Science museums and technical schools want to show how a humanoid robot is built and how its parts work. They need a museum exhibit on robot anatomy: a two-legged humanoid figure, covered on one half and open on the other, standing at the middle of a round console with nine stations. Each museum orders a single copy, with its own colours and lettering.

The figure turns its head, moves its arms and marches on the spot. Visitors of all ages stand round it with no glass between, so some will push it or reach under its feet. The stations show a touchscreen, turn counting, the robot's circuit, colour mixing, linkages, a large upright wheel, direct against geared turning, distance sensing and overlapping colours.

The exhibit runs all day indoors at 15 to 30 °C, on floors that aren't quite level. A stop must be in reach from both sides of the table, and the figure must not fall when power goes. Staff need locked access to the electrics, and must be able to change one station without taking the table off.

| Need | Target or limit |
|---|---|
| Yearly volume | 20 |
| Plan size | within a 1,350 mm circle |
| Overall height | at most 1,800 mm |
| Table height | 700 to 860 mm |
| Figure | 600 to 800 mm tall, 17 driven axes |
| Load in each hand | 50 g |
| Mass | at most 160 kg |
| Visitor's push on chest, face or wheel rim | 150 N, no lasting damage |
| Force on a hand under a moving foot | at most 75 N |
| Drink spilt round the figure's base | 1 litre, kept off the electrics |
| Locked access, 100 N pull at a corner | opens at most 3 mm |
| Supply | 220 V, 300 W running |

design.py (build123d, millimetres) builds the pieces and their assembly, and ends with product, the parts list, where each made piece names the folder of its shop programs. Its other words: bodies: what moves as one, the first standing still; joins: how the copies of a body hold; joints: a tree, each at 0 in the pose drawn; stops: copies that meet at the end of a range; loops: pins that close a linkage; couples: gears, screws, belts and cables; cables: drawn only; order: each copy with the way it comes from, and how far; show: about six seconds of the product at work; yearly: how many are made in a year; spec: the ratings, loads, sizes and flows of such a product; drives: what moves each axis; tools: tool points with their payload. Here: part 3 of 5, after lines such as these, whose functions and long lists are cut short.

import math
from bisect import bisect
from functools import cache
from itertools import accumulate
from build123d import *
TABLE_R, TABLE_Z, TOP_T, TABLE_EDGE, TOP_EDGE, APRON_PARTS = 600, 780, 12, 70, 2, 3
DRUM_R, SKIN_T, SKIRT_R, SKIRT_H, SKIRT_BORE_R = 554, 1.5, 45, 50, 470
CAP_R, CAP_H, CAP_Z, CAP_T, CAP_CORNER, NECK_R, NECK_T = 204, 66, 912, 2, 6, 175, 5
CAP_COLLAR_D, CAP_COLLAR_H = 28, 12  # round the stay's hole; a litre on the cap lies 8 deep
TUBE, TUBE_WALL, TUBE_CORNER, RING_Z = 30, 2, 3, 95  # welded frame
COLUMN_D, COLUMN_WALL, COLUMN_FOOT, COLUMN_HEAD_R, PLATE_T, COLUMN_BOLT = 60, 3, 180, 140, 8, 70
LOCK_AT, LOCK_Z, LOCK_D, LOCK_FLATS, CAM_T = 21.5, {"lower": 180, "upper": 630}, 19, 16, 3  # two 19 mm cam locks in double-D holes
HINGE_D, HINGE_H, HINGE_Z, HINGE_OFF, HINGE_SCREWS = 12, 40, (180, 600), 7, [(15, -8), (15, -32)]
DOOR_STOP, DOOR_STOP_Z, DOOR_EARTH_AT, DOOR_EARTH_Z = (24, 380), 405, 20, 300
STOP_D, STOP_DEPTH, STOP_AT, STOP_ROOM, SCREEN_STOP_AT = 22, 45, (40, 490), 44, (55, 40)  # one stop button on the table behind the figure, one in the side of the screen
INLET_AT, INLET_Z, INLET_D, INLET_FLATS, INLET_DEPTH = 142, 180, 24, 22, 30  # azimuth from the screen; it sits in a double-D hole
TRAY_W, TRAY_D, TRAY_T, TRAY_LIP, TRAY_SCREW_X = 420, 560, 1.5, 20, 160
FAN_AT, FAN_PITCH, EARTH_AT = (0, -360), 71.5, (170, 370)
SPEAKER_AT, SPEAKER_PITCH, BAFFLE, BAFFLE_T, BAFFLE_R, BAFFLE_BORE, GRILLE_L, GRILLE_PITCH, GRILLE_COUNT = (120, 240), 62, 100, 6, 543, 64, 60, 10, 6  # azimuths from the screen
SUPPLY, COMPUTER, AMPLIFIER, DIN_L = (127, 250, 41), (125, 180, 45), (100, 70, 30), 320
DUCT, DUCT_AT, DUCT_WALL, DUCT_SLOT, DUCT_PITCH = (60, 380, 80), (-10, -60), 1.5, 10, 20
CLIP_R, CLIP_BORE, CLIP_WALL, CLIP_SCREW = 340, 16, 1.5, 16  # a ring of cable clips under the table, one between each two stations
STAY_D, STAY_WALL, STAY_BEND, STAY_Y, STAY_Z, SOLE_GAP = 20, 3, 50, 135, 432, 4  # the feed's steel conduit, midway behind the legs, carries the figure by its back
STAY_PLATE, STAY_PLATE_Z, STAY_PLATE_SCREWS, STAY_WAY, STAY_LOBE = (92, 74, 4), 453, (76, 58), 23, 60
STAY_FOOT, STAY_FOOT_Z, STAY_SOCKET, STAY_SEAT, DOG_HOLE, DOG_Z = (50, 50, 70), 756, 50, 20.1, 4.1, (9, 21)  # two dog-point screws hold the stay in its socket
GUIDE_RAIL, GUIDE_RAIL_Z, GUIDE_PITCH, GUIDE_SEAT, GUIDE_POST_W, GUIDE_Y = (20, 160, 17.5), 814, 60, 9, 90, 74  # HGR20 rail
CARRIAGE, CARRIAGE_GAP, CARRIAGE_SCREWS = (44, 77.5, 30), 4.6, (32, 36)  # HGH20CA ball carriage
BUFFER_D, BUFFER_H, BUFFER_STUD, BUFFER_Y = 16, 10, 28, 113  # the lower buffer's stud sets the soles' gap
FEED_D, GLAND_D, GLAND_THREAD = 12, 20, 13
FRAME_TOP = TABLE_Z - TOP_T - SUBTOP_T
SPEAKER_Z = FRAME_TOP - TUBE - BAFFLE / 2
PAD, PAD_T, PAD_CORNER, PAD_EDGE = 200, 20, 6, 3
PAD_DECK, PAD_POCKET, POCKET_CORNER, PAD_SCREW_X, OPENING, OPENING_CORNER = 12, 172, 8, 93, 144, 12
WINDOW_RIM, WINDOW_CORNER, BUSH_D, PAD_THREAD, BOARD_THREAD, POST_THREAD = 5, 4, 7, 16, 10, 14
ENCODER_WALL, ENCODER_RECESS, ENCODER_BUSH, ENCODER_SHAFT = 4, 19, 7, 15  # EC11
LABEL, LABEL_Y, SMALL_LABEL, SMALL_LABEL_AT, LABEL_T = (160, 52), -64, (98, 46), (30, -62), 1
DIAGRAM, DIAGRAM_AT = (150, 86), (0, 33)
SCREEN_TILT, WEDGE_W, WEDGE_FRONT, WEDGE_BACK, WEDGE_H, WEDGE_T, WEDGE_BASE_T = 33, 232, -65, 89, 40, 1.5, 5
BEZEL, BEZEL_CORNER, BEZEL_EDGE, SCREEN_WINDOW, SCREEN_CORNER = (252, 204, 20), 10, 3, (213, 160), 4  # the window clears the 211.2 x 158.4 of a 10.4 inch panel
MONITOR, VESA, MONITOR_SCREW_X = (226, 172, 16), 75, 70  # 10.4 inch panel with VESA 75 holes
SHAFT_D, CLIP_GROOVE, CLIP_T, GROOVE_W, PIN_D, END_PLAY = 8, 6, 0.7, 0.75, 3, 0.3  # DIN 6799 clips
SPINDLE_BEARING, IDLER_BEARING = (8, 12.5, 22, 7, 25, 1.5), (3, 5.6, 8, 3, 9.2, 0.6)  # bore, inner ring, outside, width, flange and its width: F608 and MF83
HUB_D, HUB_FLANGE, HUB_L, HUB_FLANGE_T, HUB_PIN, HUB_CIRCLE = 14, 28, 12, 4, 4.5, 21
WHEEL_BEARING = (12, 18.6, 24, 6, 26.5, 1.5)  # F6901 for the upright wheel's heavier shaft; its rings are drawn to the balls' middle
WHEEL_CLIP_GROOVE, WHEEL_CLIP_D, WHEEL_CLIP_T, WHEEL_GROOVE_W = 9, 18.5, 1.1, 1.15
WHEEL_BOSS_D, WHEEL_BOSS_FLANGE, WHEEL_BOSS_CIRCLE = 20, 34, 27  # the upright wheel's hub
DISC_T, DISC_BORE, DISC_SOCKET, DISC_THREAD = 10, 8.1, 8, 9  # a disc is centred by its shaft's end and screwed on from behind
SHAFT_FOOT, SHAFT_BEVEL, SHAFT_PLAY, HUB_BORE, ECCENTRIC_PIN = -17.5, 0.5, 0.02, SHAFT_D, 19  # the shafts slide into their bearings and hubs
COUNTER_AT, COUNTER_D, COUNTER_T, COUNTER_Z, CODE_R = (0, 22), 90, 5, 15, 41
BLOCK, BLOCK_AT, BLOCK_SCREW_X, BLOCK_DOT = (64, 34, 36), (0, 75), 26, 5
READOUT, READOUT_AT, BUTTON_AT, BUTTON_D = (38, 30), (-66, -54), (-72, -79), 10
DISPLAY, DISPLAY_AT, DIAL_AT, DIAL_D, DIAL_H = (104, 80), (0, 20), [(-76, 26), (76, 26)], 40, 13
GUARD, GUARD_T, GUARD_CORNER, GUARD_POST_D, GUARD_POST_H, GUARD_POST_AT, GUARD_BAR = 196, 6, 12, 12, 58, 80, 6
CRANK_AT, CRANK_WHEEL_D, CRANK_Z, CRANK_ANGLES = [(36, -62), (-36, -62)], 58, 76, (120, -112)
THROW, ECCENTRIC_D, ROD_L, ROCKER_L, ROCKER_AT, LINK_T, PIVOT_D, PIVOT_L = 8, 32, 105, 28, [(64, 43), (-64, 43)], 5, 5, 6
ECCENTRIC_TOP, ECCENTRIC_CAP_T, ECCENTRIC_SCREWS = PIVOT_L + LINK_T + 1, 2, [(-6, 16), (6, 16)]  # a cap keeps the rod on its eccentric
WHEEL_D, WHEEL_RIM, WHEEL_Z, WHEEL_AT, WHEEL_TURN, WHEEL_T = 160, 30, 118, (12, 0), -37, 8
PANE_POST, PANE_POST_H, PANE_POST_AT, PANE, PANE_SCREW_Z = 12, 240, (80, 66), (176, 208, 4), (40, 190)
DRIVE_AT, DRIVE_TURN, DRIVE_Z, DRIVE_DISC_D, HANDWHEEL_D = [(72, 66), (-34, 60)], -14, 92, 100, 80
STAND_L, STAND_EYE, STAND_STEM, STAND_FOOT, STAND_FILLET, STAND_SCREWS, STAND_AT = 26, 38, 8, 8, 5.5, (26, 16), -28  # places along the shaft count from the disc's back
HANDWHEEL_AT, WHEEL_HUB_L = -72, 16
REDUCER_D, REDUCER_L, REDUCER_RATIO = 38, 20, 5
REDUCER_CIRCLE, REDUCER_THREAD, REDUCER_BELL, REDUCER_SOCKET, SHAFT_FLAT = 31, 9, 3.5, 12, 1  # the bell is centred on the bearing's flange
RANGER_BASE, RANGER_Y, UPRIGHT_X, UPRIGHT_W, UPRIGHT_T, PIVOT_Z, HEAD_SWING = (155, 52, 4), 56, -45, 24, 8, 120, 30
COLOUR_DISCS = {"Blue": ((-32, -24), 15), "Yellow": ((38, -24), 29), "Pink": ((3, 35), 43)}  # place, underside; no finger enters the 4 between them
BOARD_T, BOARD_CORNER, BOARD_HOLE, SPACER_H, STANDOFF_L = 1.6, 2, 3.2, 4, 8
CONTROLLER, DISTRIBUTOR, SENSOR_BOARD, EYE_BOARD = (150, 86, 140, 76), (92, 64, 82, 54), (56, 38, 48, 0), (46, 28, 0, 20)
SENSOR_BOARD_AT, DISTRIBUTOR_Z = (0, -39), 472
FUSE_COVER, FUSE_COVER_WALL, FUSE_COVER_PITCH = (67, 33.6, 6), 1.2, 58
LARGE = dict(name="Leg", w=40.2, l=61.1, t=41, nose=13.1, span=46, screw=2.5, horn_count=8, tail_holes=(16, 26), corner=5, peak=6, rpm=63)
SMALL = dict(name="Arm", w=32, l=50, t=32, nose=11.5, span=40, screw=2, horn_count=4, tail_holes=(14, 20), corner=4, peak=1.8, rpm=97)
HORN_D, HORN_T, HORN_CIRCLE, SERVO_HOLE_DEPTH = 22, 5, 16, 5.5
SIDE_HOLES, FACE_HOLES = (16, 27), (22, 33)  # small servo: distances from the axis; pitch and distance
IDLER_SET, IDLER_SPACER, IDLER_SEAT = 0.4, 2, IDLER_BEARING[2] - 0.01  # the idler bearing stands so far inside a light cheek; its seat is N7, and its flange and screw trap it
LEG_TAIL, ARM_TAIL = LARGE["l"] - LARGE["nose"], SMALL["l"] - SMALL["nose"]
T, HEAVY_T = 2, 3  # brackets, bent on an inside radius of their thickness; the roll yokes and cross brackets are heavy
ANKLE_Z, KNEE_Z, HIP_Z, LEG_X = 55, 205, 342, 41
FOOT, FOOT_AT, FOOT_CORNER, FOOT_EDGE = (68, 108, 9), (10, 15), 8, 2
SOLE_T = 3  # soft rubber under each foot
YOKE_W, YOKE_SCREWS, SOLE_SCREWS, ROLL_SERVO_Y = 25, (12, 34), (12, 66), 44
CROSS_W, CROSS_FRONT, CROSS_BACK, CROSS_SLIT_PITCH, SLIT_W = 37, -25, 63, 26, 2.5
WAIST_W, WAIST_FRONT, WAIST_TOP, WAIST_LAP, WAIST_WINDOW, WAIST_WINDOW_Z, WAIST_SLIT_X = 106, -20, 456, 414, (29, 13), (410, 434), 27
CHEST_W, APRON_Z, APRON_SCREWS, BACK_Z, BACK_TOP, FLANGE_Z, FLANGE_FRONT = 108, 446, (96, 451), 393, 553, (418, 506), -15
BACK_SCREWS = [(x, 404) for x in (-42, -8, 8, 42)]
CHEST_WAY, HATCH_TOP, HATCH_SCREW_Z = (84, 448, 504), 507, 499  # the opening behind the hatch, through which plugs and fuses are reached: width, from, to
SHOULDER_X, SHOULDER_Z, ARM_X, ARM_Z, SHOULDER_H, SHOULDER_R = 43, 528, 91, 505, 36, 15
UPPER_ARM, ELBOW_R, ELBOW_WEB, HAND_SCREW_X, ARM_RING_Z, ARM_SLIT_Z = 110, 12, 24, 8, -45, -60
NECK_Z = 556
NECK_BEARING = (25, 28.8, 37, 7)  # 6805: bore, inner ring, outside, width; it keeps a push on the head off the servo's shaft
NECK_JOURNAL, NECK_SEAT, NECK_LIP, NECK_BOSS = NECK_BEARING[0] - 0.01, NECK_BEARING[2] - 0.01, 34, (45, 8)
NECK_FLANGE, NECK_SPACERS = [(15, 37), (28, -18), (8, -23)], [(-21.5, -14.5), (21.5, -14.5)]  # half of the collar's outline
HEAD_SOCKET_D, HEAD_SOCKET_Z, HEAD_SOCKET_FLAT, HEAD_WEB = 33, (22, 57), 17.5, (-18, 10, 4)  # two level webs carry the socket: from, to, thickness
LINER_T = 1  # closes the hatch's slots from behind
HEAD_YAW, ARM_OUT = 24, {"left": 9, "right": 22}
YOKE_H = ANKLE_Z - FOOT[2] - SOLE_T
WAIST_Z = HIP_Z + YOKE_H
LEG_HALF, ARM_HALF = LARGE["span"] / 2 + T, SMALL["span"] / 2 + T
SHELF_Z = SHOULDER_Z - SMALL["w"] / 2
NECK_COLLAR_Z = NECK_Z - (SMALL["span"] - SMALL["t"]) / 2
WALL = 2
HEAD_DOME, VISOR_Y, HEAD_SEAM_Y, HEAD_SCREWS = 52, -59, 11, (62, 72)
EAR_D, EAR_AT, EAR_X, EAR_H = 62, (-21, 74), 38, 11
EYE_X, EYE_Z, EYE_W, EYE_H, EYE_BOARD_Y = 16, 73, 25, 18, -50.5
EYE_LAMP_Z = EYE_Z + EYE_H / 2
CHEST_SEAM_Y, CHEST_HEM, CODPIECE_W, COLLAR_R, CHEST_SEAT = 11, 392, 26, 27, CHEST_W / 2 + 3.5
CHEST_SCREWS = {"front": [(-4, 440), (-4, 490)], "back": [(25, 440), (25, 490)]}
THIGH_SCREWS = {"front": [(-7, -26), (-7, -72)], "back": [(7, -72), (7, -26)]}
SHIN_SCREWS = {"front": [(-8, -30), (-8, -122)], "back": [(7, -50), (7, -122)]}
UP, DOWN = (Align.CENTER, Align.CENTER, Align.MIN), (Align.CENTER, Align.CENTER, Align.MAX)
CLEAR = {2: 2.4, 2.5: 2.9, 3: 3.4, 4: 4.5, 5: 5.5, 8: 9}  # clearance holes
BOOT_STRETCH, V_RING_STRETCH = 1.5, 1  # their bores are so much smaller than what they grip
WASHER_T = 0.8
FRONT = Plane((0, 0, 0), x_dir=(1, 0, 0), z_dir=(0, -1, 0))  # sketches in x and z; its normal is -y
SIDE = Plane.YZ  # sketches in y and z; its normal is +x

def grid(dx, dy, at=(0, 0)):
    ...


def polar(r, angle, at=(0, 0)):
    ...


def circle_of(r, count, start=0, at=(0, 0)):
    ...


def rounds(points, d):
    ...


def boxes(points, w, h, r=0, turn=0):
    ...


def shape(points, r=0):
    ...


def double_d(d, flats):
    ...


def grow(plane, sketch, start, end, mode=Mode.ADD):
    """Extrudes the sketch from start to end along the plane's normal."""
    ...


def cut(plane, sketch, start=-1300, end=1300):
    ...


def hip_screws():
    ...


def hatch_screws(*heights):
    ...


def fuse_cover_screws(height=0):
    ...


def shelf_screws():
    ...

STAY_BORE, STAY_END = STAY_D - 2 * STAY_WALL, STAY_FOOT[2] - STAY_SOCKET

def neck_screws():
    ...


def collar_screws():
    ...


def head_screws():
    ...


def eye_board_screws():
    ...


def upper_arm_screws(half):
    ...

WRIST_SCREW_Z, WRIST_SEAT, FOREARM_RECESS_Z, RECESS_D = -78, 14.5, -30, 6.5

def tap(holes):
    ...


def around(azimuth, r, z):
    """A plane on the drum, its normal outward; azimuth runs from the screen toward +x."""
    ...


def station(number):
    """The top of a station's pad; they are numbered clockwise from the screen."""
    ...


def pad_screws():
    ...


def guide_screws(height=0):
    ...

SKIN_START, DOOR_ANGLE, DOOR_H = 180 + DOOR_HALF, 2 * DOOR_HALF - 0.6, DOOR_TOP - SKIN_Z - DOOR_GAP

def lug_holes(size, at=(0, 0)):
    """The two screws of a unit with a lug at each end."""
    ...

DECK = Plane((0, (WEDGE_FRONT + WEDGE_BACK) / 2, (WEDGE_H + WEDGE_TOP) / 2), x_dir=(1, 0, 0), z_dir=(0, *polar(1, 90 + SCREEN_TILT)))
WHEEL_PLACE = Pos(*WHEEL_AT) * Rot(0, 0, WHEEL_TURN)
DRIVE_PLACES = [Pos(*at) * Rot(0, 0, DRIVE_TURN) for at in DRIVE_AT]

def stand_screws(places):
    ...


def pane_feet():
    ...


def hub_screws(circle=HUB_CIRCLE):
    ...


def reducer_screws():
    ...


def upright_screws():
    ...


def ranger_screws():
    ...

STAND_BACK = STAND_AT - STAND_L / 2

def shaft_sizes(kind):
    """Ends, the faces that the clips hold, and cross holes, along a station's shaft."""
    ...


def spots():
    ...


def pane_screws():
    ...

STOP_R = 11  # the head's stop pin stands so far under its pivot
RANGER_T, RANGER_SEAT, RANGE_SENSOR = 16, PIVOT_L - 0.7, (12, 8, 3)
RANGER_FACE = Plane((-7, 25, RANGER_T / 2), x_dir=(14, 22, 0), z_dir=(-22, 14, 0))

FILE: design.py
def make_display(size, depth):
    with BuildPart() as p:
        Box(*size, 1.5, align=UP)
        grow(Plane.XY, boxes([(0, 0)], size[0] - 2 * WINDOW_RIM - 1, size[1] - 2 * WINDOW_RIM - 1, 4), -depth, 0)
    return p.part


def monitor_holes():
    return [*((4, (x, y, 0), (0, 0, 1), 8) for x, y in grid(VESA, VESA)), *((4, (x, MONITOR[1] / 2, MONITOR[2] / 2), (0, -1, 0), 8) for x, _ in grid(2 * MONITOR_SCREW_X, 0))]


def make_monitor():
    with BuildPart() as p:
        grow(Plane.XY, boxes([(0, 0)], *MONITOR[:2], 5), 0, MONITOR[2])
        cut(Plane.XY, boxes([(0, 0)], 44, 14), 0, 6)
        tap(monitor_holes())
    return p.part


def make_panel_part(head_d, head_h, d, depth, flats=0):
    """A button, lock or socket that sits in a round or double-D hole; the panel's face is z = 0."""
    with BuildPart() as p:
        Cylinder(head_d / 2, head_h, align=UP)
        chamfer(p.edges().sort_by(Axis.Z)[-1], head_h / 4)
        grow(Plane.XY, double_d(d, flats) if flats else rounds([(0, 0)], d), -depth, 0)
    return p.part


def make_inlet_boot():
    """Stretched over the inlet's rear and its terminals; the panel's face is z = 0."""
    with BuildPart() as p:
        grow(Plane.XY, rounds([(0, 0)], INLET_D + 4), -INLET_DEPTH - 25, -8)
        chamfer(p.edges().sort_by(Axis.Z)[0], 5)
        cut(Plane.XY, double_d(INLET_D - BOOT_STRETCH, INLET_FLATS - BOOT_STRETCH), -INLET_DEPTH - 18, 0)
        cut(Plane.XY, rounds([(0, 0)], 11))
    return p.part


def make_gland():
    with BuildPart() as p:
        grow(Plane.XY, shape(circle_of(13.8, 6)), 0, 4)
        grow(Plane.XY, rounds([(0, 0)], GLAND_D), -PLATE_T, 8)
        grow(Plane.XY, shape(circle_of(13.8, 6)), 8, 20)
        with Locations((0, 0, 20)):
            Cone(12, 9, 6, align=UP)
        cut(Plane.XY, rounds([(0, 0)], FEED_D + 0.2))
    return p.part


def rail_section(play=0):
    w, _, h = GUIDE_RAIL
    return boxes([(0, h / 2)], w + 2 * play, h + 2 * play) - boxes(grid(w + 2, 0, (0, 10)), 6 - 2 * play, 5 - 2 * play)


def make_guide_rail():
    """Lies along y, its seat on z = 0."""
    with BuildPart() as p:
        grow(FRONT, rail_section(), -GUIDE_RAIL[1] / 2, GUIDE_RAIL[1] / 2)
        cut(Plane.XY, rounds(guide_screws(), 6))
        cut(Plane.XY, rounds(guide_screws(), 9.5), GUIDE_SEAT)
    return p.part


def carriage_holes():
    return [(5, (x, y, CARRIAGE[2]), (0, 0, -1), 6) for x, y in grid(*CARRIAGE_SCREWS)]


def make_carriage():
    with BuildPart() as p:
        grow(Plane.XY, boxes([(0, 0)], *CARRIAGE[:2], 1), CARRIAGE_GAP, CARRIAGE[2])
        cut(FRONT, rail_section(0.05))
        tap(carriage_holes())
    return p.part


def make_buffer():
    """Its face is z = 0."""
    with BuildPart() as p:
        Cylinder(BUFFER_D / 2, BUFFER_H, align=DOWN)
        Cylinder(3, BUFFER_H + BUFFER_STUD, align=DOWN)
    return p.part


def make_dog_screw():
    """ISO 4028 M6 x 16; the shoulder behind its point is z = 0."""
    with BuildPart() as p:
        Cylinder(3, 13, align=UP)
        Cylinder(2, 3, align=DOWN)
        cut(Plane.XY, shape(circle_of(1.7, 6)), 9.5, 13)
    return p.part


def make_v_ring():
    """Grips the stay; its lip lies on z = 0, and keeps a spilt drink out of the pedestal."""
    r, bore_r = STAY_D / 2, (STAY_D - V_RING_STRETCH) / 2
    with BuildPart() as p:
        revolve(Plane.XZ * shape([(bore_r, 2.5), (r + 3, 0), (r + 4, 0), (r + 1.5, 2.5), (r + 4, 2.5), (r + 4, 6), (bore_r, 6)]), axis=Axis.Z)
    return p.part


def make_conduit_bush():
    """Keeps the feed off the edge of the stay's bore; its collar stands on z = 0."""
    with BuildPart() as p:
        Cylinder(STAY_D / 2 - 1, T, align=UP)
        Cylinder(STAY_BORE / 2, 20, align=DOWN)
        cut(Plane.XY, rounds([(0, 0)], FEED_D + 0.2))
    return p.part


def make_duct():  # with its lid on
    w, l, h = DUCT
    count = round(l / DUCT_PITCH)
    with BuildPart() as p:
        Box(w, l, h, align=UP)
        cut(FRONT, boxes([(0, h / 2)], w - 2 * DUCT_WALL, h - 2 * DUCT_WALL))
        cut(SIDE, boxes([((k - (count - 1) / 2) * DUCT_PITCH, h / 2 + 4) for k in range(count)], DUCT_SLOT, h - 14))
    return p.part


def make_cable_clip():
    r = CLIP_BORE / 2 + CLIP_WALL
    with BuildPart() as p:
        grow(Plane.XY, boxes([(0, -3 - CLIP_SCREW / 2)], 12, CLIP_SCREW + 6), 0, 3)
        grow(SIDE, rounds([(0, r)], 2 * r), -6, 6)
        cut(SIDE, rounds([(0, r)], CLIP_BORE))
        cut(Plane.XY, rounds([(0, -CLIP_SCREW)], CLEAR[5]))
    return p.part


def make_reducer_housing():
    """The reducer's three parts stand on the stand's back, z = 0."""
    with BuildPart() as p:
        Cylinder(REDUCER_D / 2, REDUCER_L, align=UP)
        chamfer(p.edges().sort_by(Axis.Z)[-1], 0.5)
        cut(Plane.XY, rounds([(0, 0)], SPINDLE_BEARING[4] + 0.1), 0, REDUCER_BELL)
        cut(Plane.XY, rounds([(0, 0)], HUB_D + 0.2), 0, REDUCER_SOCKET + 0.1)
        cut(Plane.XY, rounds([(0, 0)], SHAFT_D + 0.1) + rounds(reducer_screws(), CLEAR[3]))
    return p.part


def make_reducer_output():
    with BuildPart() as p:
        grow(Plane.XY, rounds([(0, 0)], HUB_D), REDUCER_BELL, REDUCER_SOCKET)
        cut(Plane.XY, rounds([(0, 0)], DISC_BORE) - boxes([(0, DISC_BORE / 2)], HUB_D, 2 * SHAFT_FLAT))
    return p.part


def make_reducer_input():
    wheel = STAND_BACK - HANDWHEEL_AT
    with BuildPart() as p:
        grow(Plane.XY, rounds([(0, 0)], SHAFT_D - SHAFT_PLAY), REDUCER_SOCKET + 0.2, wheel + WHEEL_HUB_L / 2)
        chamfer(p.edges().sort_by(Axis.Z)[-1], SHAFT_BEVEL)
        cut(SIDE, rounds([(0, wheel)], PIN_D))
    return p.part


def make_stop_button():
    with BuildPart() as p:
        add(make_panel_part(28, 4, STOP_D, STOP_DEPTH))
        grow(Plane.XY, rounds([(0, 0)], 18), 4, 12)
        grow(Plane.XY, rounds([(0, 0)], 30), 12, 22)
        fillet(p.edges().sort_by(Axis.Z)[-1], 5)
    return p.part


def make_encoder_body():
    """Its bush stands on z = 0, the floor of its recess."""
    with BuildPart() as p:
        Box(12, 12, 6.5, align=DOWN)
        Cylinder(BUSH_D / 2, ENCODER_BUSH, align=UP)
        cut(Plane.XY, rounds([(0, 0)], 5.1), 0, 30)
    return p.part


def make_encoder_shaft():
    with BuildPart() as p:
        grow(Plane.XY, rounds([(0, 0)], 5), 0.1, ENCODER_BUSH + 0.2)
        grow(Plane.XY, rounds([(0, 0)], 6) - boxes([(0, 3)], 8, 3), ENCODER_BUSH + 0.2, ENCODER_SHAFT)
    return p.part


def make_optical_switch():
    with BuildPart() as p:
        Box(7, 14, 16, align=(Align.CENTER, Align.MIN, Align.CENTER))
        Box(7, 9.5, COUNTER_T + 3, align=(Align.CENTER, Align.MIN, Align.CENTER), mode=Mode.SUBTRACT)
    return p.part


def make_range_sensor():
    with BuildPart() as p:
        Box(*RANGE_SENSOR, align=DOWN)
        cut(Plane.XY, rounds(grid(5, 0), 2.5), -0.5, 0)
    return p.part


LEVELLER_L = 220


def make_leveller():
    """It is set from inside the cabinet, by a key in the top of its stem."""
    with BuildPart() as p:
        Cylinder(30, 12, align=UP)
        chamfer(p.edges().sort_by(Axis.Z)[-1], 6)
        Cylinder(6, LEVELLER_L, align=UP)
        cut(Plane.XY, shape(circle_of(3.5, 6)), LEVELLER_L - 8, LEVELLER_L)
    return p.part


def hinge_leaf_plane():
    """The outer face of the hinge's fixed leaf, which lies on the skin."""
    return Plane(Pos(0, DRUM_R + HINGE_OFF) * Rot(0, 0, math.degrees(HINGE_SCREWS[0][0] / DRUM_R)) * Pos(0, -DRUM_R - 3) * FRONT.location)


def make_hinge_pin():
    with BuildPart() as p:
        Cylinder(HINGE_D / 2, HINGE_H, align=DOWN)
        Cylinder(3, HINGE_H - 10, align=UP)
        grow(hinge_leaf_plane(), boxes([(-3.5, -HINGE_H / 2)], 21, HINGE_H), -3, 0)
        cut(hinge_leaf_plane(), rounds([(0, z) for _, z in HINGE_SCREWS], CLEAR[3]), -4, 1)
    return p.part


def make_hinge_socket():
    with BuildPart() as p:
        Cylinder(HINGE_D / 2, HINGE_H, align=UP)
        grow(Plane.XY, boxes([(-7, HINGE_OFF - 1.5)], 12, 3), 0, HINGE_H)
        cut(Plane.XY, rounds([(0, 0)], 6.1), 0, HINGE_H - 8)
    return p.part


def make_lock_body():
    with BuildPart() as p:
        add(make_panel_part(24, 3, LOCK_D, 4.4, LOCK_FLATS))
        cut(Plane.XY, rounds([(0, 0)], 12.1))
    return p.part


def make_lock_cam():
    with BuildPart() as p:
        grow(Plane.XY, rounds([(0, 0)], 12), -4.5, 3)
        cut(Plane.XY, boxes([(0, 0)], 2, 8), -2, 3)
        with BuildSketch(Plane.XY.offset(-4.5)):
            with Locations((-18, 0)):
                SlotCenterToCenter(36, 17)
        extrude(amount=-CAM_T)
    return p.part


def make_boxed_unit(size, ribs=0):
    with BuildPart() as p:
        Box(*size, align=UP)
        grow(Plane.XY, boxes([(0, 0)], size[0] + 24, size[1] / 2), 0, 1.5)
        cut(Plane.XY, rounds(lug_holes(size), 4))
        if ribs:
            cut(Plane.XY, boxes([((k - (ribs - 1) / 2) * 12, 0) for k in range(ribs)], 6, size[1]), size[2] - 6, size[2])
        cut(Plane.XY, boxes([(0, size[1] / 2 - 7)], size[0] * 0.6, 14), size[2] / 2, size[2])
    return p.part


def make_din_rail():
    """EN 60715, 35 x 7.5."""
    half = [(13.5, 0), (13.5, 6.5), (17.5, 6.5), (17.5, 7.5), (12.5, 7.5), (12.5, 1)]
    with BuildPart() as p:
        grow(SIDE, shape([*half, *((-y, z) for y, z in reversed(half))]), -DIN_L / 2, DIN_L / 2)
        cut(Plane.XY, rounds(grid(DIN_L - 20, 0), 4))
    return p.part


def make_rail_unit(w, d, h):
    """A unit that clips over the rail's edges; z = 0 is the tray."""
    with BuildPart() as p:
        grow(Plane.XY, boxes([(0, 0)], w, d), 3.5, h * 0.7)
        grow(Plane.XY, boxes([(0, 0)], w, d / 2), h * 0.7, h)
        cut(SIDE, boxes([(0, 7)], 35, 1) + boxes([(0, 5)], 32, 4))
    return p.part


def make_fan():
    with BuildPart() as p:
        grow(Plane.XY, boxes([(0, 0)], 80, 80, 5), 0, 25)
        cut(Plane.XY, rounds([(0, 0)], 76))
        grow(Plane.XY, rounds([(0, 0)], 34), 1, 24)
        for angle in (0, 60, 120):
            grow(Plane.XY, boxes([(0, 0)], 77, 5, turn=angle), 20, 24)
        cut(Plane.XY, rounds(grid(FAN_PITCH, FAN_PITCH), CLEAR[4]))
    return p.part


def make_speaker():
    with BuildPart() as p:
        grow(Plane.XY, boxes([(0, 0)], 76, 76, 8), 0, 2)
        with Locations((0, 0, 2)):
            Cone(35, 20, 18, align=UP)
        grow(Plane.XY, rounds([(0, 0)], 45), 20, 34)
        Cone(32, 10, 14, align=UP, mode=Mode.SUBTRACT)
        cut(Plane.XY, rounds(grid(SPEAKER_PITCH, SPEAKER_PITCH), CLEAR[4]))
    return p.part


# ---- Where each copy goes, on which body, how it is joined, and in which order
PLACES, BODIES, JOINS, JOINTS, DRIVES, LOOPS, COUPLES = {}, {"console": []}, [], [], [], [], []
FLIP = Rot(180, 0, 0)

FIGURE, TORSO = Pos(0, 0, CAP_Z + SOLE_GAP), "torso"  # the stay carries the torso, and the legs hang
SIDES = {"left": 1, "right": -1}
LOCKED = ("M2x6", "M2.5x6", "M2.5x8", "M3x8", "M3x25", "M4x8", "M5x10", "M5x16", "M5x55", "M8x10")  # bought with a dry patch of thread lock


def put(piece, at, body="console", *joins):
    """Places a copy, joins it to others (copy, kind), and gives its name."""
    PLACES.setdefault(piece, []).append(at)
    name = f"{piece}-{len(PLACES[piece])}"
    BODIES.setdefault(body, []).append(name)
    JOINS.extend([name, other, kind] for other, kind in joins)
    return name


def point(at, *xyz):
    return [round(v, 3) for v in (at * Pos(*xyz or (0, 0, 0))).position]


def way(at, *xyz):
    return [round(v, 5) for v in (at * Pos(*xyz or (0, 0, 1))).position - at.position]


def step(names, at, toward=(0, 0, 1), travel=80):
    return {"put": [names] if isinstance(names, str) else list(names), "from": way(at, *toward), "travel": travel}


def group(name, steps, at, toward=(0, 0, 1), travel=150):
    return [{"group": name, "steps": steps}, step("@" + name, at, toward, travel)]


def first(*names):
    return {"put": list(names)}


def facing(origin, z, y=None):
    """A place whose z points one way and, if given, whose y another."""
    return Plane(origin, x_dir=Vector(y).cross(Vector(z)) if y else None, z_dir=z).location


def screws(size, at, points, body="console"):
    """Screws whose heads bear on the plane z = 0 of at."""
    name = f"Screw {size}, thread lock" if size in LOCKED else f"Screw {size}"
    return step([put(name, at * Pos(*q), body) for q in points], at, travel=round(float(size.split("x")[1]) + 4))


def clinched(at, points, sheet, body="console", size="M3"):
    """Clinch nuts that stand on the plane z = 0 of at."""
    return step([put("Clinch nut " + size, at * Pos(*q), body, (sheet, "press")) for q in points], at, travel=8)


def hinge(name, on, moves, at, axis=(0, 0, 1), **more):
    JOINTS.append({"name": name, "type": "hinge", "on": on, "moves": moves, "at": point(at), "axis": way(at, *axis), **more})


# ---- The figure's joints
def servo(size, at, body, horn_at, horn_body):
    return [put(size["name"] + " servo", at, body), put(size["name"] + " servo horn", horn_at, horn_body)]


def drive(name, unit, size, on, moves, at, axis, limits, **more):
    """A servo is rated at a third of its stall torque, and its own current limit is set to that. Speeds are without load.
    The ranges are the controller's. It holds the legs to 60 degrees a second, keeps a sole level until it is clear of the pedestal,
    and rolls a leg inward only in front of the other leg, away from the stay. A sole that meets anything lifts the figure."""
    hinge(name, on, moves, at, axis, range=list(limits), **more)
    DRIVES.append({"joint": name, "by": unit, "rated": round(size["peak"] / 3, 1), "peak": size["peak"], "speed": 6 * size["rpm"], "brake": False})


def servo_screws(size, at, points, body, t=T):
    return screws("M2x6" if size is SMALL else "M2.5x6" if t == T else "M2.5x8", at, points, body)


def on_horn(size, at, body, t=T):
    return servo_screws(size, at * Pos(0, 0, size["span"] / 2 + t), circle_of(HORN_CIRCLE / 2, size["horn_count"]), body, t)


def on_tail(size, at, body, t=T):
    return servo_screws(size, at * Pos(0, size["nose"] - size["l"] - t) * FRONT.location, grid(*size["tail_holes"]), body, t)


def idler(at, inner_body, outer_body, cheek):
    """Presses a flanged bearing into a cheek while its fork is still empty; at is the bearing's inner face."""
    return step([put("Idler bearing inner ring", at, inner_body), put("Idler bearing outer ring", at, outer_body, (cheek, "press"))], at, travel=8)


def idler_screw(at, body):
    return screws("M3x8", at * Pos(0, 0, IDLER_BEARING[3]), [(0, 0)], body)


def idler_place(size, at):
    return at * FLIP * Pos(0, 0, size["span"] / 2 - IDLER_SET)


def close_joint(size, at, case_body, horn_body):
    """The idler's screw centres the servo in its fork; then the horn is screwed."""
    return [idler_screw(idler_place(size, at), case_body), on_horn(size, at, horn_body)]


def crossed_pair(at, outward, body, pitch_body, roll_body):
    """Two servos on a cross bracket: its steps, the two units and their places."""
    pitch_at, roll_at = at * facing((0, 0, 0), (outward, 0, 0), (0, 0, 1)), at * facing((0, ROLL_SERVO_Y, 0), (0, 1, 0), (0, 0, 1))
    bracket = put("Ankle bracket" if "ankle" in body else "Hip bracket", at, body)
    pitch, roll = servo(LARGE, pitch_at, body, pitch_at, pitch_body), servo(LARGE, roll_at, body, roll_at, roll_body)
    steps = [first(bracket), step(pitch, at), on_tail(LARGE, pitch_at, body, HEAVY_T), step(roll, at), on_tail(LARGE, roll_at, body, HEAVY_T)]
    return steps, pitch, roll, pitch_at, roll_at


ROLL_IDLER = facing((0, CROSS_FRONT - IDLER_SPACER, 0), (0, -1, 0))


def roll_yoke(piece, at, body, yoke_body):
    """A yoke with its bearing, and the spacer that lies against the bearing's inner face."""
    yoke, front = put(piece, at, yoke_body), at * ROLL_IDLER
    return [first(yoke), idler(front, body, yoke_body, yoke), step(put("Idler spacer", front * FLIP, body), front * FLIP, travel=8)]


def close_roll(at, roll_at, body, yoke_body):
    return [idler_screw(at * ROLL_IDLER, body), on_horn(LARGE, roll_at, yoke_body, HEAVY_T)]


def side_screws(size, at, x, points, body):
    """Screws that come from the side on which x lies, at places in y and z."""
    side = math.copysign(1, x)
    return screws(size, at * facing((x, 0, 0), (side, 0, 0), (0, 0, 1)), [(side * y, z) for y, z in points], body)


def covers(names, at, body, size, seats, outer, inner, back_path=None):
    steps = []
    for name, half, y in zip(names, ("front", "back"), (-1, 1)):
        cover = put(name, at, body)
        steps.append({"put": [cover], "path": back_path} if back_path and half == "back" else step(cover, at, (0, y, 0), 100))
        steps += [side_screws(size, at, x, points(half), body) for x, points in zip(seats, (outer, inner))]
    return steps


def leg(side):
    s = SIDES[side]
    foot, ankle, shin, thigh, hip = (f"{side} {n}" for n in ("foot", "ankle", "shin", "thigh", "hip"))
    ankle_at, knee_at, hip_at = (FIGURE * Pos(s * LEG_X, 0, z) for z in (ANKLE_Z, KNEE_Z, HIP_Z))
    low_at, servo_at = ankle_at * Rot(0, 180, 0), knee_at * facing((0, 0, 0), (s, 0, 0), (0, 0, -1))
    bent, forward = {f"{side} knee": 60}, {f"{side} hip pitch": 40}
    sole_at = FIGURE * Pos(s * (LEG_X + FOOT_AT[0]), FOOT_AT[1]) * Rot(0, 0, 90 - 90 * s)
    plate = put("Foot", sole_at * Pos(0, 0, SOLE_T), foot)
    steps = [*roll_yoke("Ankle yoke", low_at, ankle, foot), step(plate, FIGURE, (0, 0, -1)), screws("M3x8", ankle_at * Pos(0, FOOT_AT[1], HEAVY_T - YOKE_H), grid(*SOLE_SCREWS), foot),
             step(put("Sole", sole_at, foot, (plate, "glue")), FIGURE, (0, 0, -1))]

    pair, pitch, roll, pitch_at, roll_at = crossed_pair(low_at, -s, ankle, shin, foot)
    link = put("Shin", knee_at, shin)
    channel = [first(link), idler(idler_place(LARGE, pitch_at), ankle, shin, link), idler(idler_place(LARGE, servo_at), thigh, shin, link)]
    steps += [*group(ankle, pair, FIGURE), *close_roll(low_at, roll_at, ankle, foot), *group(shin, channel, FIGURE), *close_joint(LARGE, pitch_at, ankle, shin)]
    drive(f"{side} ankle roll", roll, LARGE, ankle, foot, ankle_at, (0, 1, 0), (-10, 10), after=bent | forward)
    drive(f"{side} ankle pitch", pitch, LARGE, shin, ankle, ankle_at, (-1, 0, 0), (-25, 25), after=bent | forward)

    pair, pitch, roll, pitch_at, roll_at = crossed_pair(hip_at, s, hip, thigh, TORSO)
    knee = servo(LARGE, servo_at, thigh, servo_at, shin)
    outer, inner = (put("Thigh cheek", hip_at * Rot(0, 0, 90 - 90 * k), thigh) for k in (s, -s))
    fork = [first(inner), idler(idler_place(LARGE, pitch_at), hip, thigh, inner), step(knee, FIGURE, (0, 0, -1)), step(outer, FIGURE), on_tail(LARGE, servo_at, thigh)]
    steps += [*group(thigh, fork, FIGURE), *close_joint(LARGE, servo_at, thigh, shin)]
    drive(f"{side} knee", knee, LARGE, thigh, shin, knee_at, (1, 0, 0), (0, 60))

    steps += [*group(hip, pair, FIGURE), *close_joint(LARGE, pitch_at, hip, thigh)]
    drive(f"{side} hip pitch", pitch, LARGE, hip, thigh, hip_at, (-1, 0, 0), (-10, 40), after=bent)
    drive(f"{side} hip roll", roll, LARGE, TORSO, hip, hip_at, (0, 1, 0), (-10, 10), after=forward)

    if side == "right":
        for name, at, body, places in (("Shin", knee_at, shin, SHIN_SCREWS), ("Thigh", hip_at, thigh, THIGH_SCREWS)):
            steps += covers((f"{name} cover", f"{name} back cover"), at, body, "M2x6", (-LEG_HALF - WALL, LEG_HALF + WALL), places.get, lambda half: places[half][:1])
    return [*group(f"{side} leg", steps, FIGURE, (0, 0, -1)), *close_roll(hip_at, roll_at, hip, TORSO)]


def arm_place(side):
    return FIGURE * Pos(SIDES[side] * ARM_X, 0, ARM_Z) * Rot(0, -SIDES[side] * ARM_OUT[side], 0)


def arm(side, pitch_at):
    s = SIDES[side]
    shoulder, upper, fore = (f"{side} {n}" for n in ("shoulder", "upper arm", "forearm"))
    at = arm_place(side)
    elbow_at, level = at * Pos(0, 0, -UPPER_ARM), FIGURE * Pos(s * ARM_X, 0, ARM_Z)
    bracket = put(f"Shoulder bracket {side}", FIGURE * Pos(s * (SHOULDER_X + SMALL["span"] / 2), 0, SHOULDER_Z) * Rot(0, 0, 90 - 90 * s), shoulder)

    elbow_servo, backward = elbow_at * facing((0, 0, 0), (s, 0, 0), (0, 0, -1)), facing((0, 0, 0), (0, 1, 0), (0, 0, 1))
    elbow, roll = servo(SMALL, elbow_servo, upper, elbow_servo, fore), servo(SMALL, at * backward, upper, level * backward, shoulder)
    cheeks = [put("Arm cheek", at * Rot(0, 0, turn), upper) for turn in (0, 180)]
    steps = [first(*elbow), step(cheeks, at), on_tail(SMALL, elbow_servo, upper), step(roll, at)]
    steps += [servo_screws(SMALL, at * facing((0, y * (SMALL["t"] / 2 + T), -FACE_HOLES[1]), (0, y, 0), (0, 0, 1)), grid(FACE_HOLES[0], 0), upper) for y in (1, -1)]

    yoke, held = put("Elbow yoke", elbow_at, fore), put("Left hand" if side == "left" else "Forearm cover", elbow_at, fore)
    forearm = [first(held), step(yoke, at), screws("2.9x9.5", elbow_at * Pos(0, 0, T - ELBOW_WEB), grid(2 * HAND_SCREW_X, 0), fore), idler(idler_place(SMALL, elbow_servo), upper, fore, yoke)]
    if side == "right":
        forearm += [step(put("Right hand", elbow_at, fore), at, (0, 0, -1), 30), side_screws("2.9x9.5", elbow_at, -WRIST_SEAT, [(0, WRIST_SCREW_Z)], fore)]
    steps += [*group(fore, forearm, at, (0, 0, -1)), *close_joint(SMALL, elbow_servo, upper, fore)]
    if side == "right":
        seat = SMALL["w"] / 2 + WALL
        steps += covers(("Upper arm cover", "Upper arm back cover"), at, upper, "M2x6", (-seat, seat), lambda half: upper_arm_screws(half)[:1], lambda half: upper_arm_screws(half)[1:])
    drive(f"{side} shoulder roll", roll, SMALL, shoulder, upper, level, (0, -s, 0), (5 - ARM_OUT[side], 90 - ARM_OUT[side]))
    drive(f"{side} elbow", elbow, SMALL, upper, fore, elbow_at, (-1, 0, 0), (0, 100))
    fork = [first(bracket), idler(idler_place(SMALL, level * backward), upper, shoulder, bracket)]
    return [*group(shoulder, fork, FIGURE, (s, 0, 0), 30), on_horn(SMALL, pitch_at, shoulder), *group(f"{side} arm", steps, at, (0, 0, -1), 40), *close_joint(SMALL, level * backward, upper, shoulder)]


HEAD = FIGURE * Pos(0, 0, NECK_Z) * Rot(0, 0, HEAD_YAW)


def neck_mount():
    """The collar is screwed down last, when the bracket has centred it on the horn."""
    at = FIGURE * Pos(0, 0, NECK_COLLAR_Z)
    collar, seat, flange = put("Neck collar", at, TORSO), at * Pos(0, 0, NECK_BOSS[1] - NECK_BEARING[3]), at * Pos(0, 0, HEAVY_T)
    rings = [put("Neck bearing inner ring", seat, "head"), put("Neck bearing outer ring", seat, TORSO, (collar, "press"))]
    return [*group("neck collar", [first(collar), step(rings, at, travel=15)], at, travel=30), step(put("Neck bracket", HEAD, "head"), HEAD), on_horn(SMALL, HEAD * Pos(0, 0, -SMALL["span"] / 2), "head", HEAVY_T),
            screws("M2x6", flange, collar_screws(), TORSO), screws("M3x8", flange, NECK_SPACERS, TORSO)]


def head():
    behind = lambda y: HEAD * facing((0, y, 0), (0, 1, 0), (0, 0, 1))
    shell = put("Face shell", HEAD, "head")
    board = put("Eye board", HEAD * Pos(0, EYE_BOARD_Y + BOARD_T, EYE_LAMP_Z) * FRONT.location, "head")
    steps = [first(shell), step(board, HEAD, (0, 1, 0)), screws("2.9x9.5", behind(EYE_BOARD_Y + BOARD_T), eye_board_screws(), "head")]
    steps += [step(put(name, HEAD, "head", (shell, "glue")), HEAD, (0, -1, 0), 30) for name in ("Eye lens", "Visor")]
    steps += [step(put("Ear", HEAD * facing((s * EAR_X, *EAR_AT), (s, 0, 0)), "head", (shell, "glue")), HEAD, (s, 0, 0), 20) for s in (1, -1)]
    return [*neck_mount(), *group("face", steps, HEAD), screws("M3x8", behind(HEAD_SOCKET_FLAT), neck_screws(), "head"),
            step(put("Head back", HEAD, "head"), HEAD, (0, 1, 0), 40), screws("2.9x9.5", behind(HEAD_SEAM_Y + WALL), head_screws(), "head")]


def board_on_standoffs(name, size, at, sheet, body="console", more_posts=()):
    """at is the sheet's far face."""
    posts = [put("Standoff", at * Pos(*q), body, (sheet, "press")) for q in [*grid(*size[2:]), *more_posts]]
    return [step(posts, at, (0, 0, -1), 12), step(put(name, at * Pos(0, 0, STANDOFF_L), body), at), screws("M3x8", at * Pos(0, 0, STANDOFF_L + BOARD_T), grid(*size[2:]), body)]


DISTRIBUTOR_AT = FIGURE * Pos(0, ARM_TAIL + T, DISTRIBUTOR_Z) * FRONT.location


def stay():
    """Welded in a jig, and screwed to the back plate."""
    back, points = FIGURE * facing((0, ARM_TAIL + T + STAY_PLATE[2], STAY_PLATE_Z), (0, 1, 0), (0, 0, 1)), grid(*STAY_PLATE_SCREWS)
    tube = put("Stay", Pos(0, STAY_Y, STAY_FOOT_Z + STAY_END), TORSO)
    ring = put("V-ring", Pos(0, STAY_Y, CAP_Z + CAP_COLLAR_H), TORSO, (tube, "press"))
    plate = put("Stay plate", back * Pos(0, 0, -STAY_PLATE[2]), TORSO, (tube, "weld"))
    mouth = FIGURE * Pos(0, ARM_TAIL + T, STAY_Z) * FRONT.location
    bush = put("Conduit bush", mouth, TORSO, (tube, "press"))
    return [*group("stay", [first(tube), step(plate, back, (0, 0, -1)), step(bush, mouth, travel=30), step(ring, FIGURE, (0, 0, -1), 165)], back), screws("M4x8", back, points, TORSO)]


def figure():
    plate = put("Back plate", FIGURE, TORSO)
    inside, behind = FIGURE * Pos(0, ARM_TAIL) * FRONT.location, lambda y: FIGURE * facing((0, y, 0), (0, 1, 0), (0, 0, 1))
    chest = [first(plate), clinched(inside, BACK_SCREWS, plate, TORSO), clinched(inside, grid(*STAY_PLATE_SCREWS, (0, STAY_PLATE_Z)), plate, TORSO, "M4")]
    on_board = DISTRIBUTOR_AT * Pos(0, 0, STANDOFF_L + BOARD_T)
    chest += [*board_on_standoffs("Distribution board", DISTRIBUTOR, DISTRIBUTOR_AT, plate, TORSO, fuse_cover_screws()),
              step(put("Fuse cover", on_board, TORSO), on_board), screws("M3x12", on_board * Pos(0, 0, FUSE_COVER[2]), fuse_cover_screws(), TORSO)]
    neck_at = FIGURE * facing((0, 0, NECK_Z - SMALL["span"] / 2), (0, 0, 1), (0, -1, 0))
    neck = servo(SMALL, neck_at, TORSO, HEAD * Pos(0, 0, -SMALL["span"] / 2), "head")
    chest += [step(neck, FIGURE, (0, -1, 0)), on_tail(SMALL, neck_at, TORSO)]
    drive("neck", neck, SMALL, TORSO, "head", HEAD, (0, 0, 1), (-60 - HEAD_YAW, 60 - HEAD_YAW))
    pitch_at = {side: FIGURE * facing((s * SHOULDER_X, 0, SHOULDER_Z), (s, 0, 0), (0, -1, 0)) for side, s in SIDES.items()}
    base = put("Chest base", FIGURE, TORSO)
    shelf = [first(base), clinched(behind(WAIST_FRONT), hatch_screws(HATCH_SCREW_Z), base, TORSO)]
    for side, at in pitch_at.items():
        unit = servo(SMALL, at, TORSO, at, f"{side} shoulder")
        shelf.append(step(unit, FIGURE))
        drive(f"{side} shoulder pitch", unit, SMALL, TORSO, f"{side} shoulder", FIGURE * Pos(SIDES[side] * SHOULDER_X, 0, SHOULDER_Z), (-1, 0, 0), (-30, 120))
    under_shelf = FIGURE * Pos(0, 0, SHELF_Z - T) * Rot(0, 180, 0)
    shelf += [screws("M2x6", under_shelf, shelf_screws(), TORSO), step([put("Neck spacer", FIGURE * Pos(*q, SHELF_Z), TORSO) for q in NECK_SPACERS], FIGURE), screws("M3x8", under_shelf, NECK_SPACERS, TORSO)]
    chest += [*group("shoulders", shelf, FIGURE, (0, -1, 0)), *(on_tail(SMALL, at, TORSO) for at in pitch_at.values())]

    waist, hatch = put("Waist", FIGURE, TORSO), FIGURE * Pos(0, WAIST_FRONT - T) * FRONT.location
    steps = [first(waist), clinched(FIGURE * Pos(0, 0, WAIST_Z + T), hip_screws(), waist, TORSO), clinched(behind(WAIST_FRONT + T), hatch_screws(APRON_SCREWS[1]), waist, TORSO)]
    for side, s in SIDES.items():
        yoke = roll_yoke("Hip yoke", FIGURE * Pos(s * LEG_X, 0, HIP_Z), f"{side} hip", TORSO)
        steps += [*group(f"{side} hip yoke", yoke, FIGURE, (0, 0, -1), 80), screws("M3x8", FIGURE * Pos(s * LEG_X, FOOT_AT[1], WAIST_Z - HEAVY_T) * FLIP, grid(*YOKE_SCREWS), TORSO)]
    steps += [*group("chest", chest, FIGURE), screws("M3x8", behind(ARM_TAIL + 2 * T), BACK_SCREWS, TORSO), *stay(), *leg("left"), *leg("right"), *head()]

    # All leads are plugged in through the open chest before its hatch goes on
    lid = put("Chest hatch", hatch, TORSO)
    lined = [first(lid), step(put("Hatch liner", hatch * Pos(0, 0, -LINER_T), TORSO, (lid, "glue")), hatch, (0, 0, -1), 20)]
    steps += [*group("hatch", lined, hatch, travel=80), screws("M3x8", hatch * Pos(0, 0, T), hatch_screws(APRON_SCREWS[1], HATCH_SCREW_Z), TORSO)]
    steps += covers(("Chest cover", "Back cover"), FIGURE, TORSO, "M2x6", (-CHEST_SEAT,), CHEST_SCREWS.get, None, [[0, 45, 0], [-90, 0, 0]])
    for side in SIDES:
        steps += arm(side, pitch_at[side])
    return steps


# ---- The stations
def spindle(name, kind, at, seat, fit=None):
    """A shaft in two flanged bearings, between two clips. fit(shaft) gives the steps that put its work on it, on the bench."""
    low, high = shaft_sizes(kind)[1]
    bearing, width, clip, clip_t, clip_way = ("Wheel bearing", WHEEL_BEARING[3], "Wheel clip", WHEEL_CLIP_T, 20) if kind == "Wheel" else ("Spindle bearing", SPINDLE_BEARING[3], "Clip", CLIP_T, 12)
    steps = []
    shaft = put(f"{kind} shaft", at, name)
    for ring_at in (at * Pos(0, 0, low + width) * FLIP, at * Pos(0, 0, high - width)):
        steps.append(step([put(f"{bearing} inner ring", ring_at, name), put(f"{bearing} outer ring", ring_at, "console", (seat, "press"))], ring_at, travel=15))
    steps += group(name, [first(shaft), *fit(shaft)], at, travel=120) if fit else [step(shaft, at, travel=120)]
    steps += [step(put(clip, at * Pos(0, 0, z), name), at, (1, 0, 0), clip_way) for z in (low - END_PLAY - clip_t, high)]
    hinge(name, "console", name, at)
    return shaft, steps


def pinned(piece, at, shaft, body, pin_z=0, toward=(0, 0, 1)):
    """Slides a hub onto its shaft and drives the cross pin."""
    hub = put(piece, at, body)
    pin_piece, d = ("Wheel pin", WHEEL_BOSS_D) if piece == "Wheel hub" else ("Cross pin", HUB_D)
    pin = put(pin_piece, at * Pos(-d / 2, 0, pin_z) * Rot(0, 90, 0), body, (hub, "press"), (shaft, "press"))
    return hub, [step(hub, at, toward, 100), step(pin, at, (1, 0, 0), 30)]


def disc_on_hub(piece, at, body, filters=None):
    """What spindle() fits on a shaft: the pinned hub, and the disc on three screws."""
    def fit(shaft):
        disc, back = put(piece, at, body), at * Pos(0, 0, -HUB_FLANGE_T) * Rot(0, 180, 0)
        hub, circle = ("Wheel hub", WHEEL_BOSS_CIRCLE) if piece == "Upright wheel" else ("Hub", HUB_CIRCLE)
        steps = [*pinned(hub, at, shaft, body, HUB_PIN - HUB_L)[1], step(disc, at, travel=20), screws("M3x8" if piece == "Counter disc" else "M3x10", back, hub_screws(circle), body)]
        return steps + ([step([put(filters, at * Pos(*q), body, (disc, "glue")) for q in spots()], at, travel=20)] if filters else [])
    return fit


def under_deck(at):
    return at * Pos(0, 0, -PAD_DECK) * Rot(0, 180, 0)


def from_below(size, at, points):
    """Screws through a pad; they have no thread lock, which would craze the acrylic."""
    return screws(size, under_deck(at), [(-x, y) for x, y in points])


def on_washers(at, points):
    """M4 screws from below; washers spread their load on the acrylic."""
    return [step([put("Washer", under_deck(at) * Pos(-x, y)) for x, y in points], under_deck(at), travel=15), from_below("M4x20", at * Pos(0, 0, -WASHER_T), points)]


def sensor_board(at):
    at, points = under_deck(at * Pos(*SENSOR_BOARD_AT)), grid(*SENSOR_BOARD[2:])
    return [step([put("Board spacer", at * Pos(*q)) for q in points], at, travel=15), step(put("Sensor board", at * Pos(0, 0, SPACER_H)), at, travel=15), screws("M3x12", at * Pos(0, 0, SPACER_H + BOARD_T), points)]


def stuck_on(piece, at, pad):  # by an elastic adhesive or tape, whose thickness is left out
    return step(put(piece, at, "console", (pad, "glue")), at, travel=20)


def in_panel(piece, nut, at, depth, body="console"):
    """A button or socket from the front, its nut from behind."""
    return [step(put(piece, at, body), at, travel=50), step(put(nut, at * Pos(0, 0, -depth) * FLIP, body), at, (0, 0, -1), 50)]


def stand_place(at, place, height):
    return at * place * Plane((0, STAND_AT, height), x_dir=(0, 0, 1), z_dir=(0, -1, 0)).location


def level_shaft(name, kind, at, place, height, piece, disc):
    """A stand gets its shaft on the bench, and is screwed to the pad with it."""
    stand, axis = put(piece, stand_place(at, place, height)), at * place * Pos(0, 0, height) * Rot(-90, 0, 0)
    shaft, steps = spindle(name, kind, axis, stand, disc_on_hub(disc, axis, name))
    return axis, shaft, [first(stand), *steps]


def counter_station(at, pad):
    steps = spindle("counter disc", "Blue", at * Pos(*COUNTER_AT), pad, disc_on_hub("Counter disc", at * Pos(*COUNTER_AT, COUNTER_Z), "counter disc"))[1]
    block = put("Sensor block", at * Pos(*BLOCK_AT))
    switch = put("Optical switch", at * Pos(BLOCK_AT[0], BLOCK_AT[1] - BLOCK[1] / 2 + WALL, COUNTER_Z + COUNTER_T / 2), "console", (block, "glue"))
    steps += [*group("sensor block", [first(block), step(switch, at, (0, 0, -1), 30)], at, (0, 1, 0), 50), from_below("2.9x19", at, grid(2 * BLOCK_SCREW_X, 0, BLOCK_AT))]
    return [*steps, stuck_on("Readout", at * Pos(*READOUT_AT), pad), *in_panel("Push button", "Button nut", at * Pos(*BUTTON_AT), PAD_DECK), stuck_on("Small label plate", at * Pos(*SMALL_LABEL_AT), pad), *sensor_board(at)]


def circuit_station(at, pad):
    """A flat panel that is printed with the robot's circuit."""
    return [stuck_on("Diagram plate", at * Pos(*DIAGRAM_AT), pad), stuck_on("Label plate", at * Pos(0, LABEL_Y), pad)]


def colour_station(at, pad):
    steps = [stuck_on("Display", at * Pos(*DISPLAY_AT), pad), stuck_on("Label plate", at * Pos(0, LABEL_Y), pad)]
    for k, place in enumerate(DIAL_AT, 1):
        body, foot = f"colour dial {k}", at * Pos(*place, -ENCODER_WALL)
        unit = [put("Encoder", foot), put("Encoder shaft", foot, body)]
        steps += [step(unit, at, (0, 0, -1), 40), step(put("Encoder nut", at * Pos(*place)), at, travel=20), step(put("Dial", at * Pos(*place, 1), body, (unit[1], "glue")), at, travel=20)]
        hinge(body, "console", body, foot)
    return steps + sensor_board(at)


def rocker_tip(centre, pivot):
    """Where rod and rocker meet, on the side of the pad's middle."""
    d = math.dist(centre, pivot)
    opening = math.degrees(math.acos((ROCKER_L ** 2 + d ** 2 - ROD_L ** 2) / (2 * ROCKER_L * d)))
    angle = math.degrees(math.atan2(centre[1] - pivot[1], centre[0] - pivot[0])) - math.copysign(opening, pivot[0])
    return polar(ROCKER_L, angle, pivot), angle


def linkage_station(at, pad):
    steps, wheels = [], []
    for k, (crank, pivot, angle) in enumerate(zip(CRANK_AT, ROCKER_AT, CRANK_ANGLES), 1):
        body, rod, rocker = f"crank {k}", f"rod {k}", f"rocker {k}"
        axis, centre = at * Pos(*crank) * Rot(0, 0, angle), polar(THROW, angle + 90, crank)
        tip, rocker_angle = rocker_tip(centre, pivot)
        shaft, more = spindle(body, "Crank", axis, pad)
        steps += [*more, *pinned("Eccentric", axis, shaft, body, ECCENTRIC_PIN)[1]]
        lever_name, tip_at = put("Rocker", at * Pos(*pivot, (PIVOT_L - LINK_T) / 2) * Rot(0, 0, rocker_angle), rocker), at * Pos(*tip, (PIVOT_L + LINK_T) / 2)
        steps += [step(put("Insert", at * Pos(*pivot), "console", (pad, "press")), at, travel=20), step(lever_name, at), step(put("Insert", tip_at, rocker, (lever_name, "press")), at, travel=20),
                  step(put("Shoulder screw, nylon patch", at * Pos(*pivot)), at, travel=20)]
        rod_at = at * Pos(*centre, PIVOT_L) * Rot(0, 0, math.degrees(math.atan2(tip[1] - centre[1], tip[0] - centre[0])))
        steps += [step(put("Rod", rod_at, rod), at, travel=100), step(put("Shoulder screw, nylon patch", tip_at, rocker), at, travel=20)]
        cap_at = axis * Pos(0, 0, ECCENTRIC_TOP)
        steps += [step(put("Eccentric cap", cap_at, body), at, travel=100), screws("2.9x9.5", cap_at * Pos(0, 0, ECCENTRIC_CAP_T), ECCENTRIC_SCREWS, body)]
        hinge(rod, body, rod, rod_at)
        hinge(rocker, "console", rocker, at * Pos(*pivot, LINK_T / 2))
        LOOPS.append({"between": [rod, rocker], "at": point(at, *tip, PIVOT_L + LINK_T / 2), "axis": [0, 0, 1]})
        wheels += pinned("Crank wheel", axis * Pos(0, 0, CRANK_Z + WHEEL_HUB_L / 2), shaft, body)[1]
    corners, top = grid(2 * GUARD_POST_AT, 2 * GUARD_POST_AT), at * Pos(0, 0, GUARD_POST_H)
    plate = put("Guard plate", top)
    steps += [step([put("Guard post", at * Pos(*q)) for q in corners], at), *on_washers(at, corners), step(plate, at), screws("M4x14", top * Pos(0, 0, GUARD_T), corners)]
    return [*steps, stuck_on("Guard rail", top, plate), *wheels]


def wheel_station(at, pad):
    unit = level_shaft("upright wheel", "Wheel", at, WHEEL_PLACE, WHEEL_Z, "Wheel stand", "Upright wheel")[2]
    face = at * facing((0, PANE_POST_AT[1] + PANE_POST / 2, 0), (0, 1, 0), (0, 0, 1))
    posts = [put("Pane post", at * Pos(*q) * SIDE.location) for q in grid(2 * PANE_POST_AT[0], 0)]
    return [*group("wheel stand", unit, at), *on_washers(at, stand_screws([WHEEL_PLACE])), step(posts, at), *on_washers(at, pane_feet()), step(put("Pane", face), face), screws("M4x14", face * Pos(0, 0, PANE[2]), pane_screws())]


def handwheel_station(at, pad):
    """Two sets to compare: the first handwheel turns its disc through a planetary reducer, the second turns its own directly."""
    geared, direct = DRIVE_PLACES
    axis, _, first_set = level_shaft("geared disc", "Geared", at, geared, DRIVE_Z, "Drive stand", "Drive disc")
    back, turning = stand_place(at, geared, DRIVE_Z) * Pos(0, 0, STAND_L / 2), axis * Pos(0, 0, STAND_BACK) * Rot(0, 180, 0)
    housing, output, shaft = put("Reducer housing", back), put("Reducer output", turning, "geared disc"), put("Reducer input", turning, "handwheel 1")
    first_set += [step([housing, output, shaft], back, travel=30), screws("M3x25", back * Pos(0, 0, REDUCER_L), reducer_screws())]
    first_set += pinned("Handwheel", axis * Pos(0, 0, HANDWHEEL_AT), shaft, "handwheel 1", toward=(0, 0, -1))[1]
    hinge("handwheel 1", "console", "handwheel 1", axis * Pos(0, 0, HANDWHEEL_AT))
    COUPLES.append({"follows": "geared disc", "drive": "handwheel 1", "ratio": 1 / REDUCER_RATIO, "between": [output, shaft], "unit": True})

    axis, shaft, second_set = level_shaft("handwheel 2", "Drive", at, direct, DRIVE_Z, "Drive stand", "Drive disc")
    second_set += pinned("Handwheel", axis * Pos(0, 0, HANDWHEEL_AT), shaft, "handwheel 2", toward=(0, 0, -1))[1]
    return [*group("geared set", first_set, at), *group("direct set", second_set, at), *on_washers(at, stand_screws(DRIVE_PLACES)), stuck_on("Label plate", at * Pos(0, LABEL_Y), pad)]


RANGER_SIDE = station(8) * facing((UPRIGHT_X + UPRIGHT_T / 2, RANGER_Y, PIVOT_Z), (-1, 0, 0), (0, 0, 1))
RANGER_HEAD = RANGER_SIDE * Pos(0, 0, UPRIGHT_T + PIVOT_L - RANGER_SEAT)


def ranger_station(at, pad):
    side, face, head_at = RANGER_SIDE, RANGER_SIDE * Pos(0, 0, UPRIGHT_T), RANGER_HEAD
    base, upright, head_name = put("Ranger base", at), put("Upright", side), put("Ranger head", head_at, "ranger head")
    washer = put("Wave washer", face)
    steps = [first(upright), step(put("Stop pin", side * Pos(0, -STOP_R), "console", (upright, "press")), side, travel=20),
             step(base, at, (0, 0, -1)), screws("M3x12", at * Rot(0, 180, 0), [(-x, y) for x, y in upright_screws()]),
             step(washer, side, travel=20), step(head_name, side, travel=30), step(put("Shoulder screw, nylon patch", face), side, travel=30),
             step(put("Range sensor", head_at * RANGER_FACE.location, "ranger head", (head_name, "glue")), head_at * RANGER_FACE.location, travel=10)]
    hinge("ranger head", "console", "ranger head", face, range=[-HEAD_SWING, HEAD_SWING], holds_by=[washer, head_name])
    return [*group("ranger", steps, at), from_below("M4x16", at, ranger_screws()), stuck_on("Label plate", at * Pos(0, LABEL_Y), pad), *sensor_board(at)]


def disc_station(at, pad):
    steps = []
    for colour, (place, z) in COLOUR_DISCS.items():
        body = f"{colour.lower()} disc"
        steps += spindle(body, colour, at * Pos(*place), pad, disc_on_hub(f"{colour} disc", at * Pos(*place, z), body, f"{colour} filter"))[1]
    return steps


SCREEN = station(1) * Pos(0, 0, -PAD_T)
STOPS = [SCREEN * facing((WEDGE_W / 2, *SCREEN_STOP_AT), (1, 0, 0), (0, 0, 1)), Pos(*STOP_AT, TABLE_Z)]


def screen_station(at):
    base, deck = put("Screen base", at), at * DECK.location
    hood = put("Screen hood", at, "console", (base, "weld"))
    sides = [put(piece, at * Pos(x) * SIDE.location, "console", (hood, "weld"), (base, "weld")) for piece, x in (("Screen side", -WEDGE_W / 2), ("Screen stop side", WEDGE_W / 2 - WEDGE_T))]
    top_edge = deck * facing((0, BEZEL[1] / 2, MONITOR[2] / 2), (0, 1, 0), (0, 0, 1))
    return [first(base), step(hood, at), step(sides[0], at, (-1, 0, 0)), step(sides[1], at, (1, 0, 0)), *in_panel("Stop button", "Stop button nut", STOPS[0], WEDGE_T), step(put("Monitor", deck), deck),
            screws("M4x8", deck * Pos(0, 0, -WEDGE_T) * FLIP, grid(VESA, VESA)), step(put("Bezel", deck), deck), screws("M4x20", top_edge, grid(2 * MONITOR_SCREW_X, 0))]


def stations():
    steps = group("station 1", screen_station(SCREEN), FLOOR)
    for number, fit in enumerate((counter_station, circuit_station, colour_station, linkage_station, wheel_station, handwheel_station, ranger_station, disc_station), 2):
        pad = put(f"Pad {number}", station(number))
        steps += group(f"station {number}", [first(pad), *fit(station(number), pad)], FLOOR, travel=60)
    return [*steps, screws("M5x40", UNDER_TABLE, [(x, -y) for x, y in pad_screws()])]


# ---- The console
FLOOR, UNDER_TABLE = Location(), Pos(0, 0, FRAME_TOP) * FLIP
TRAY = Pos(0, 0, RING_Z + TUBE + TRAY_T)
HINGES, HINGE_HOLES = [Rot(0, 0, SKIN_START) * Pos(0, -DRUM_R - HINGE_OFF, z) for z in HINGE_Z], [(0, z) for _, z in HINGE_SCREWS]

BAFFLES = [around(azimuth, BAFFLE_R, SPEAKER_Z).location for azimuth in SPEAKER_AT]
INLET = around(INLET_AT, DRUM_R, INLET_Z).location
DOOR_STUD = around(180 + DOOR_EARTH_AT, DRUM_R, DOOR_EARTH_Z).location * FLIP
RAIL_UNITS = {"Breaker": ((36, 82, 72), 124), "Logic supply": ((54, 90, 58), 72), "Terminal block": ((80, 56, 50), -30), "Relay": ((48, 78, 66), -104)}  # size, place along the rail


def rivet_nuts(z, points, tube, travel=80):
    return step([put("Rivet nut", Pos(*q, z), "console", (tube(q), "crimp")) for q in points], FLOOR, travel=travel)


def earth_point(at, t, sheet, body="console"):
    """A clinched stud, then a toothed washer that bites through the paint, and its nut; at is the sheet's far face."""
    return [step(put("Earth stud", at, body, (sheet, "press")), at, (0, 0, -1), 20), step(put("Toothed washer", at * Pos(0, 0, t), body), at, travel=20), step(put("Earth nut", at * Pos(0, 0, t + 0.6), body), at, travel=20)]
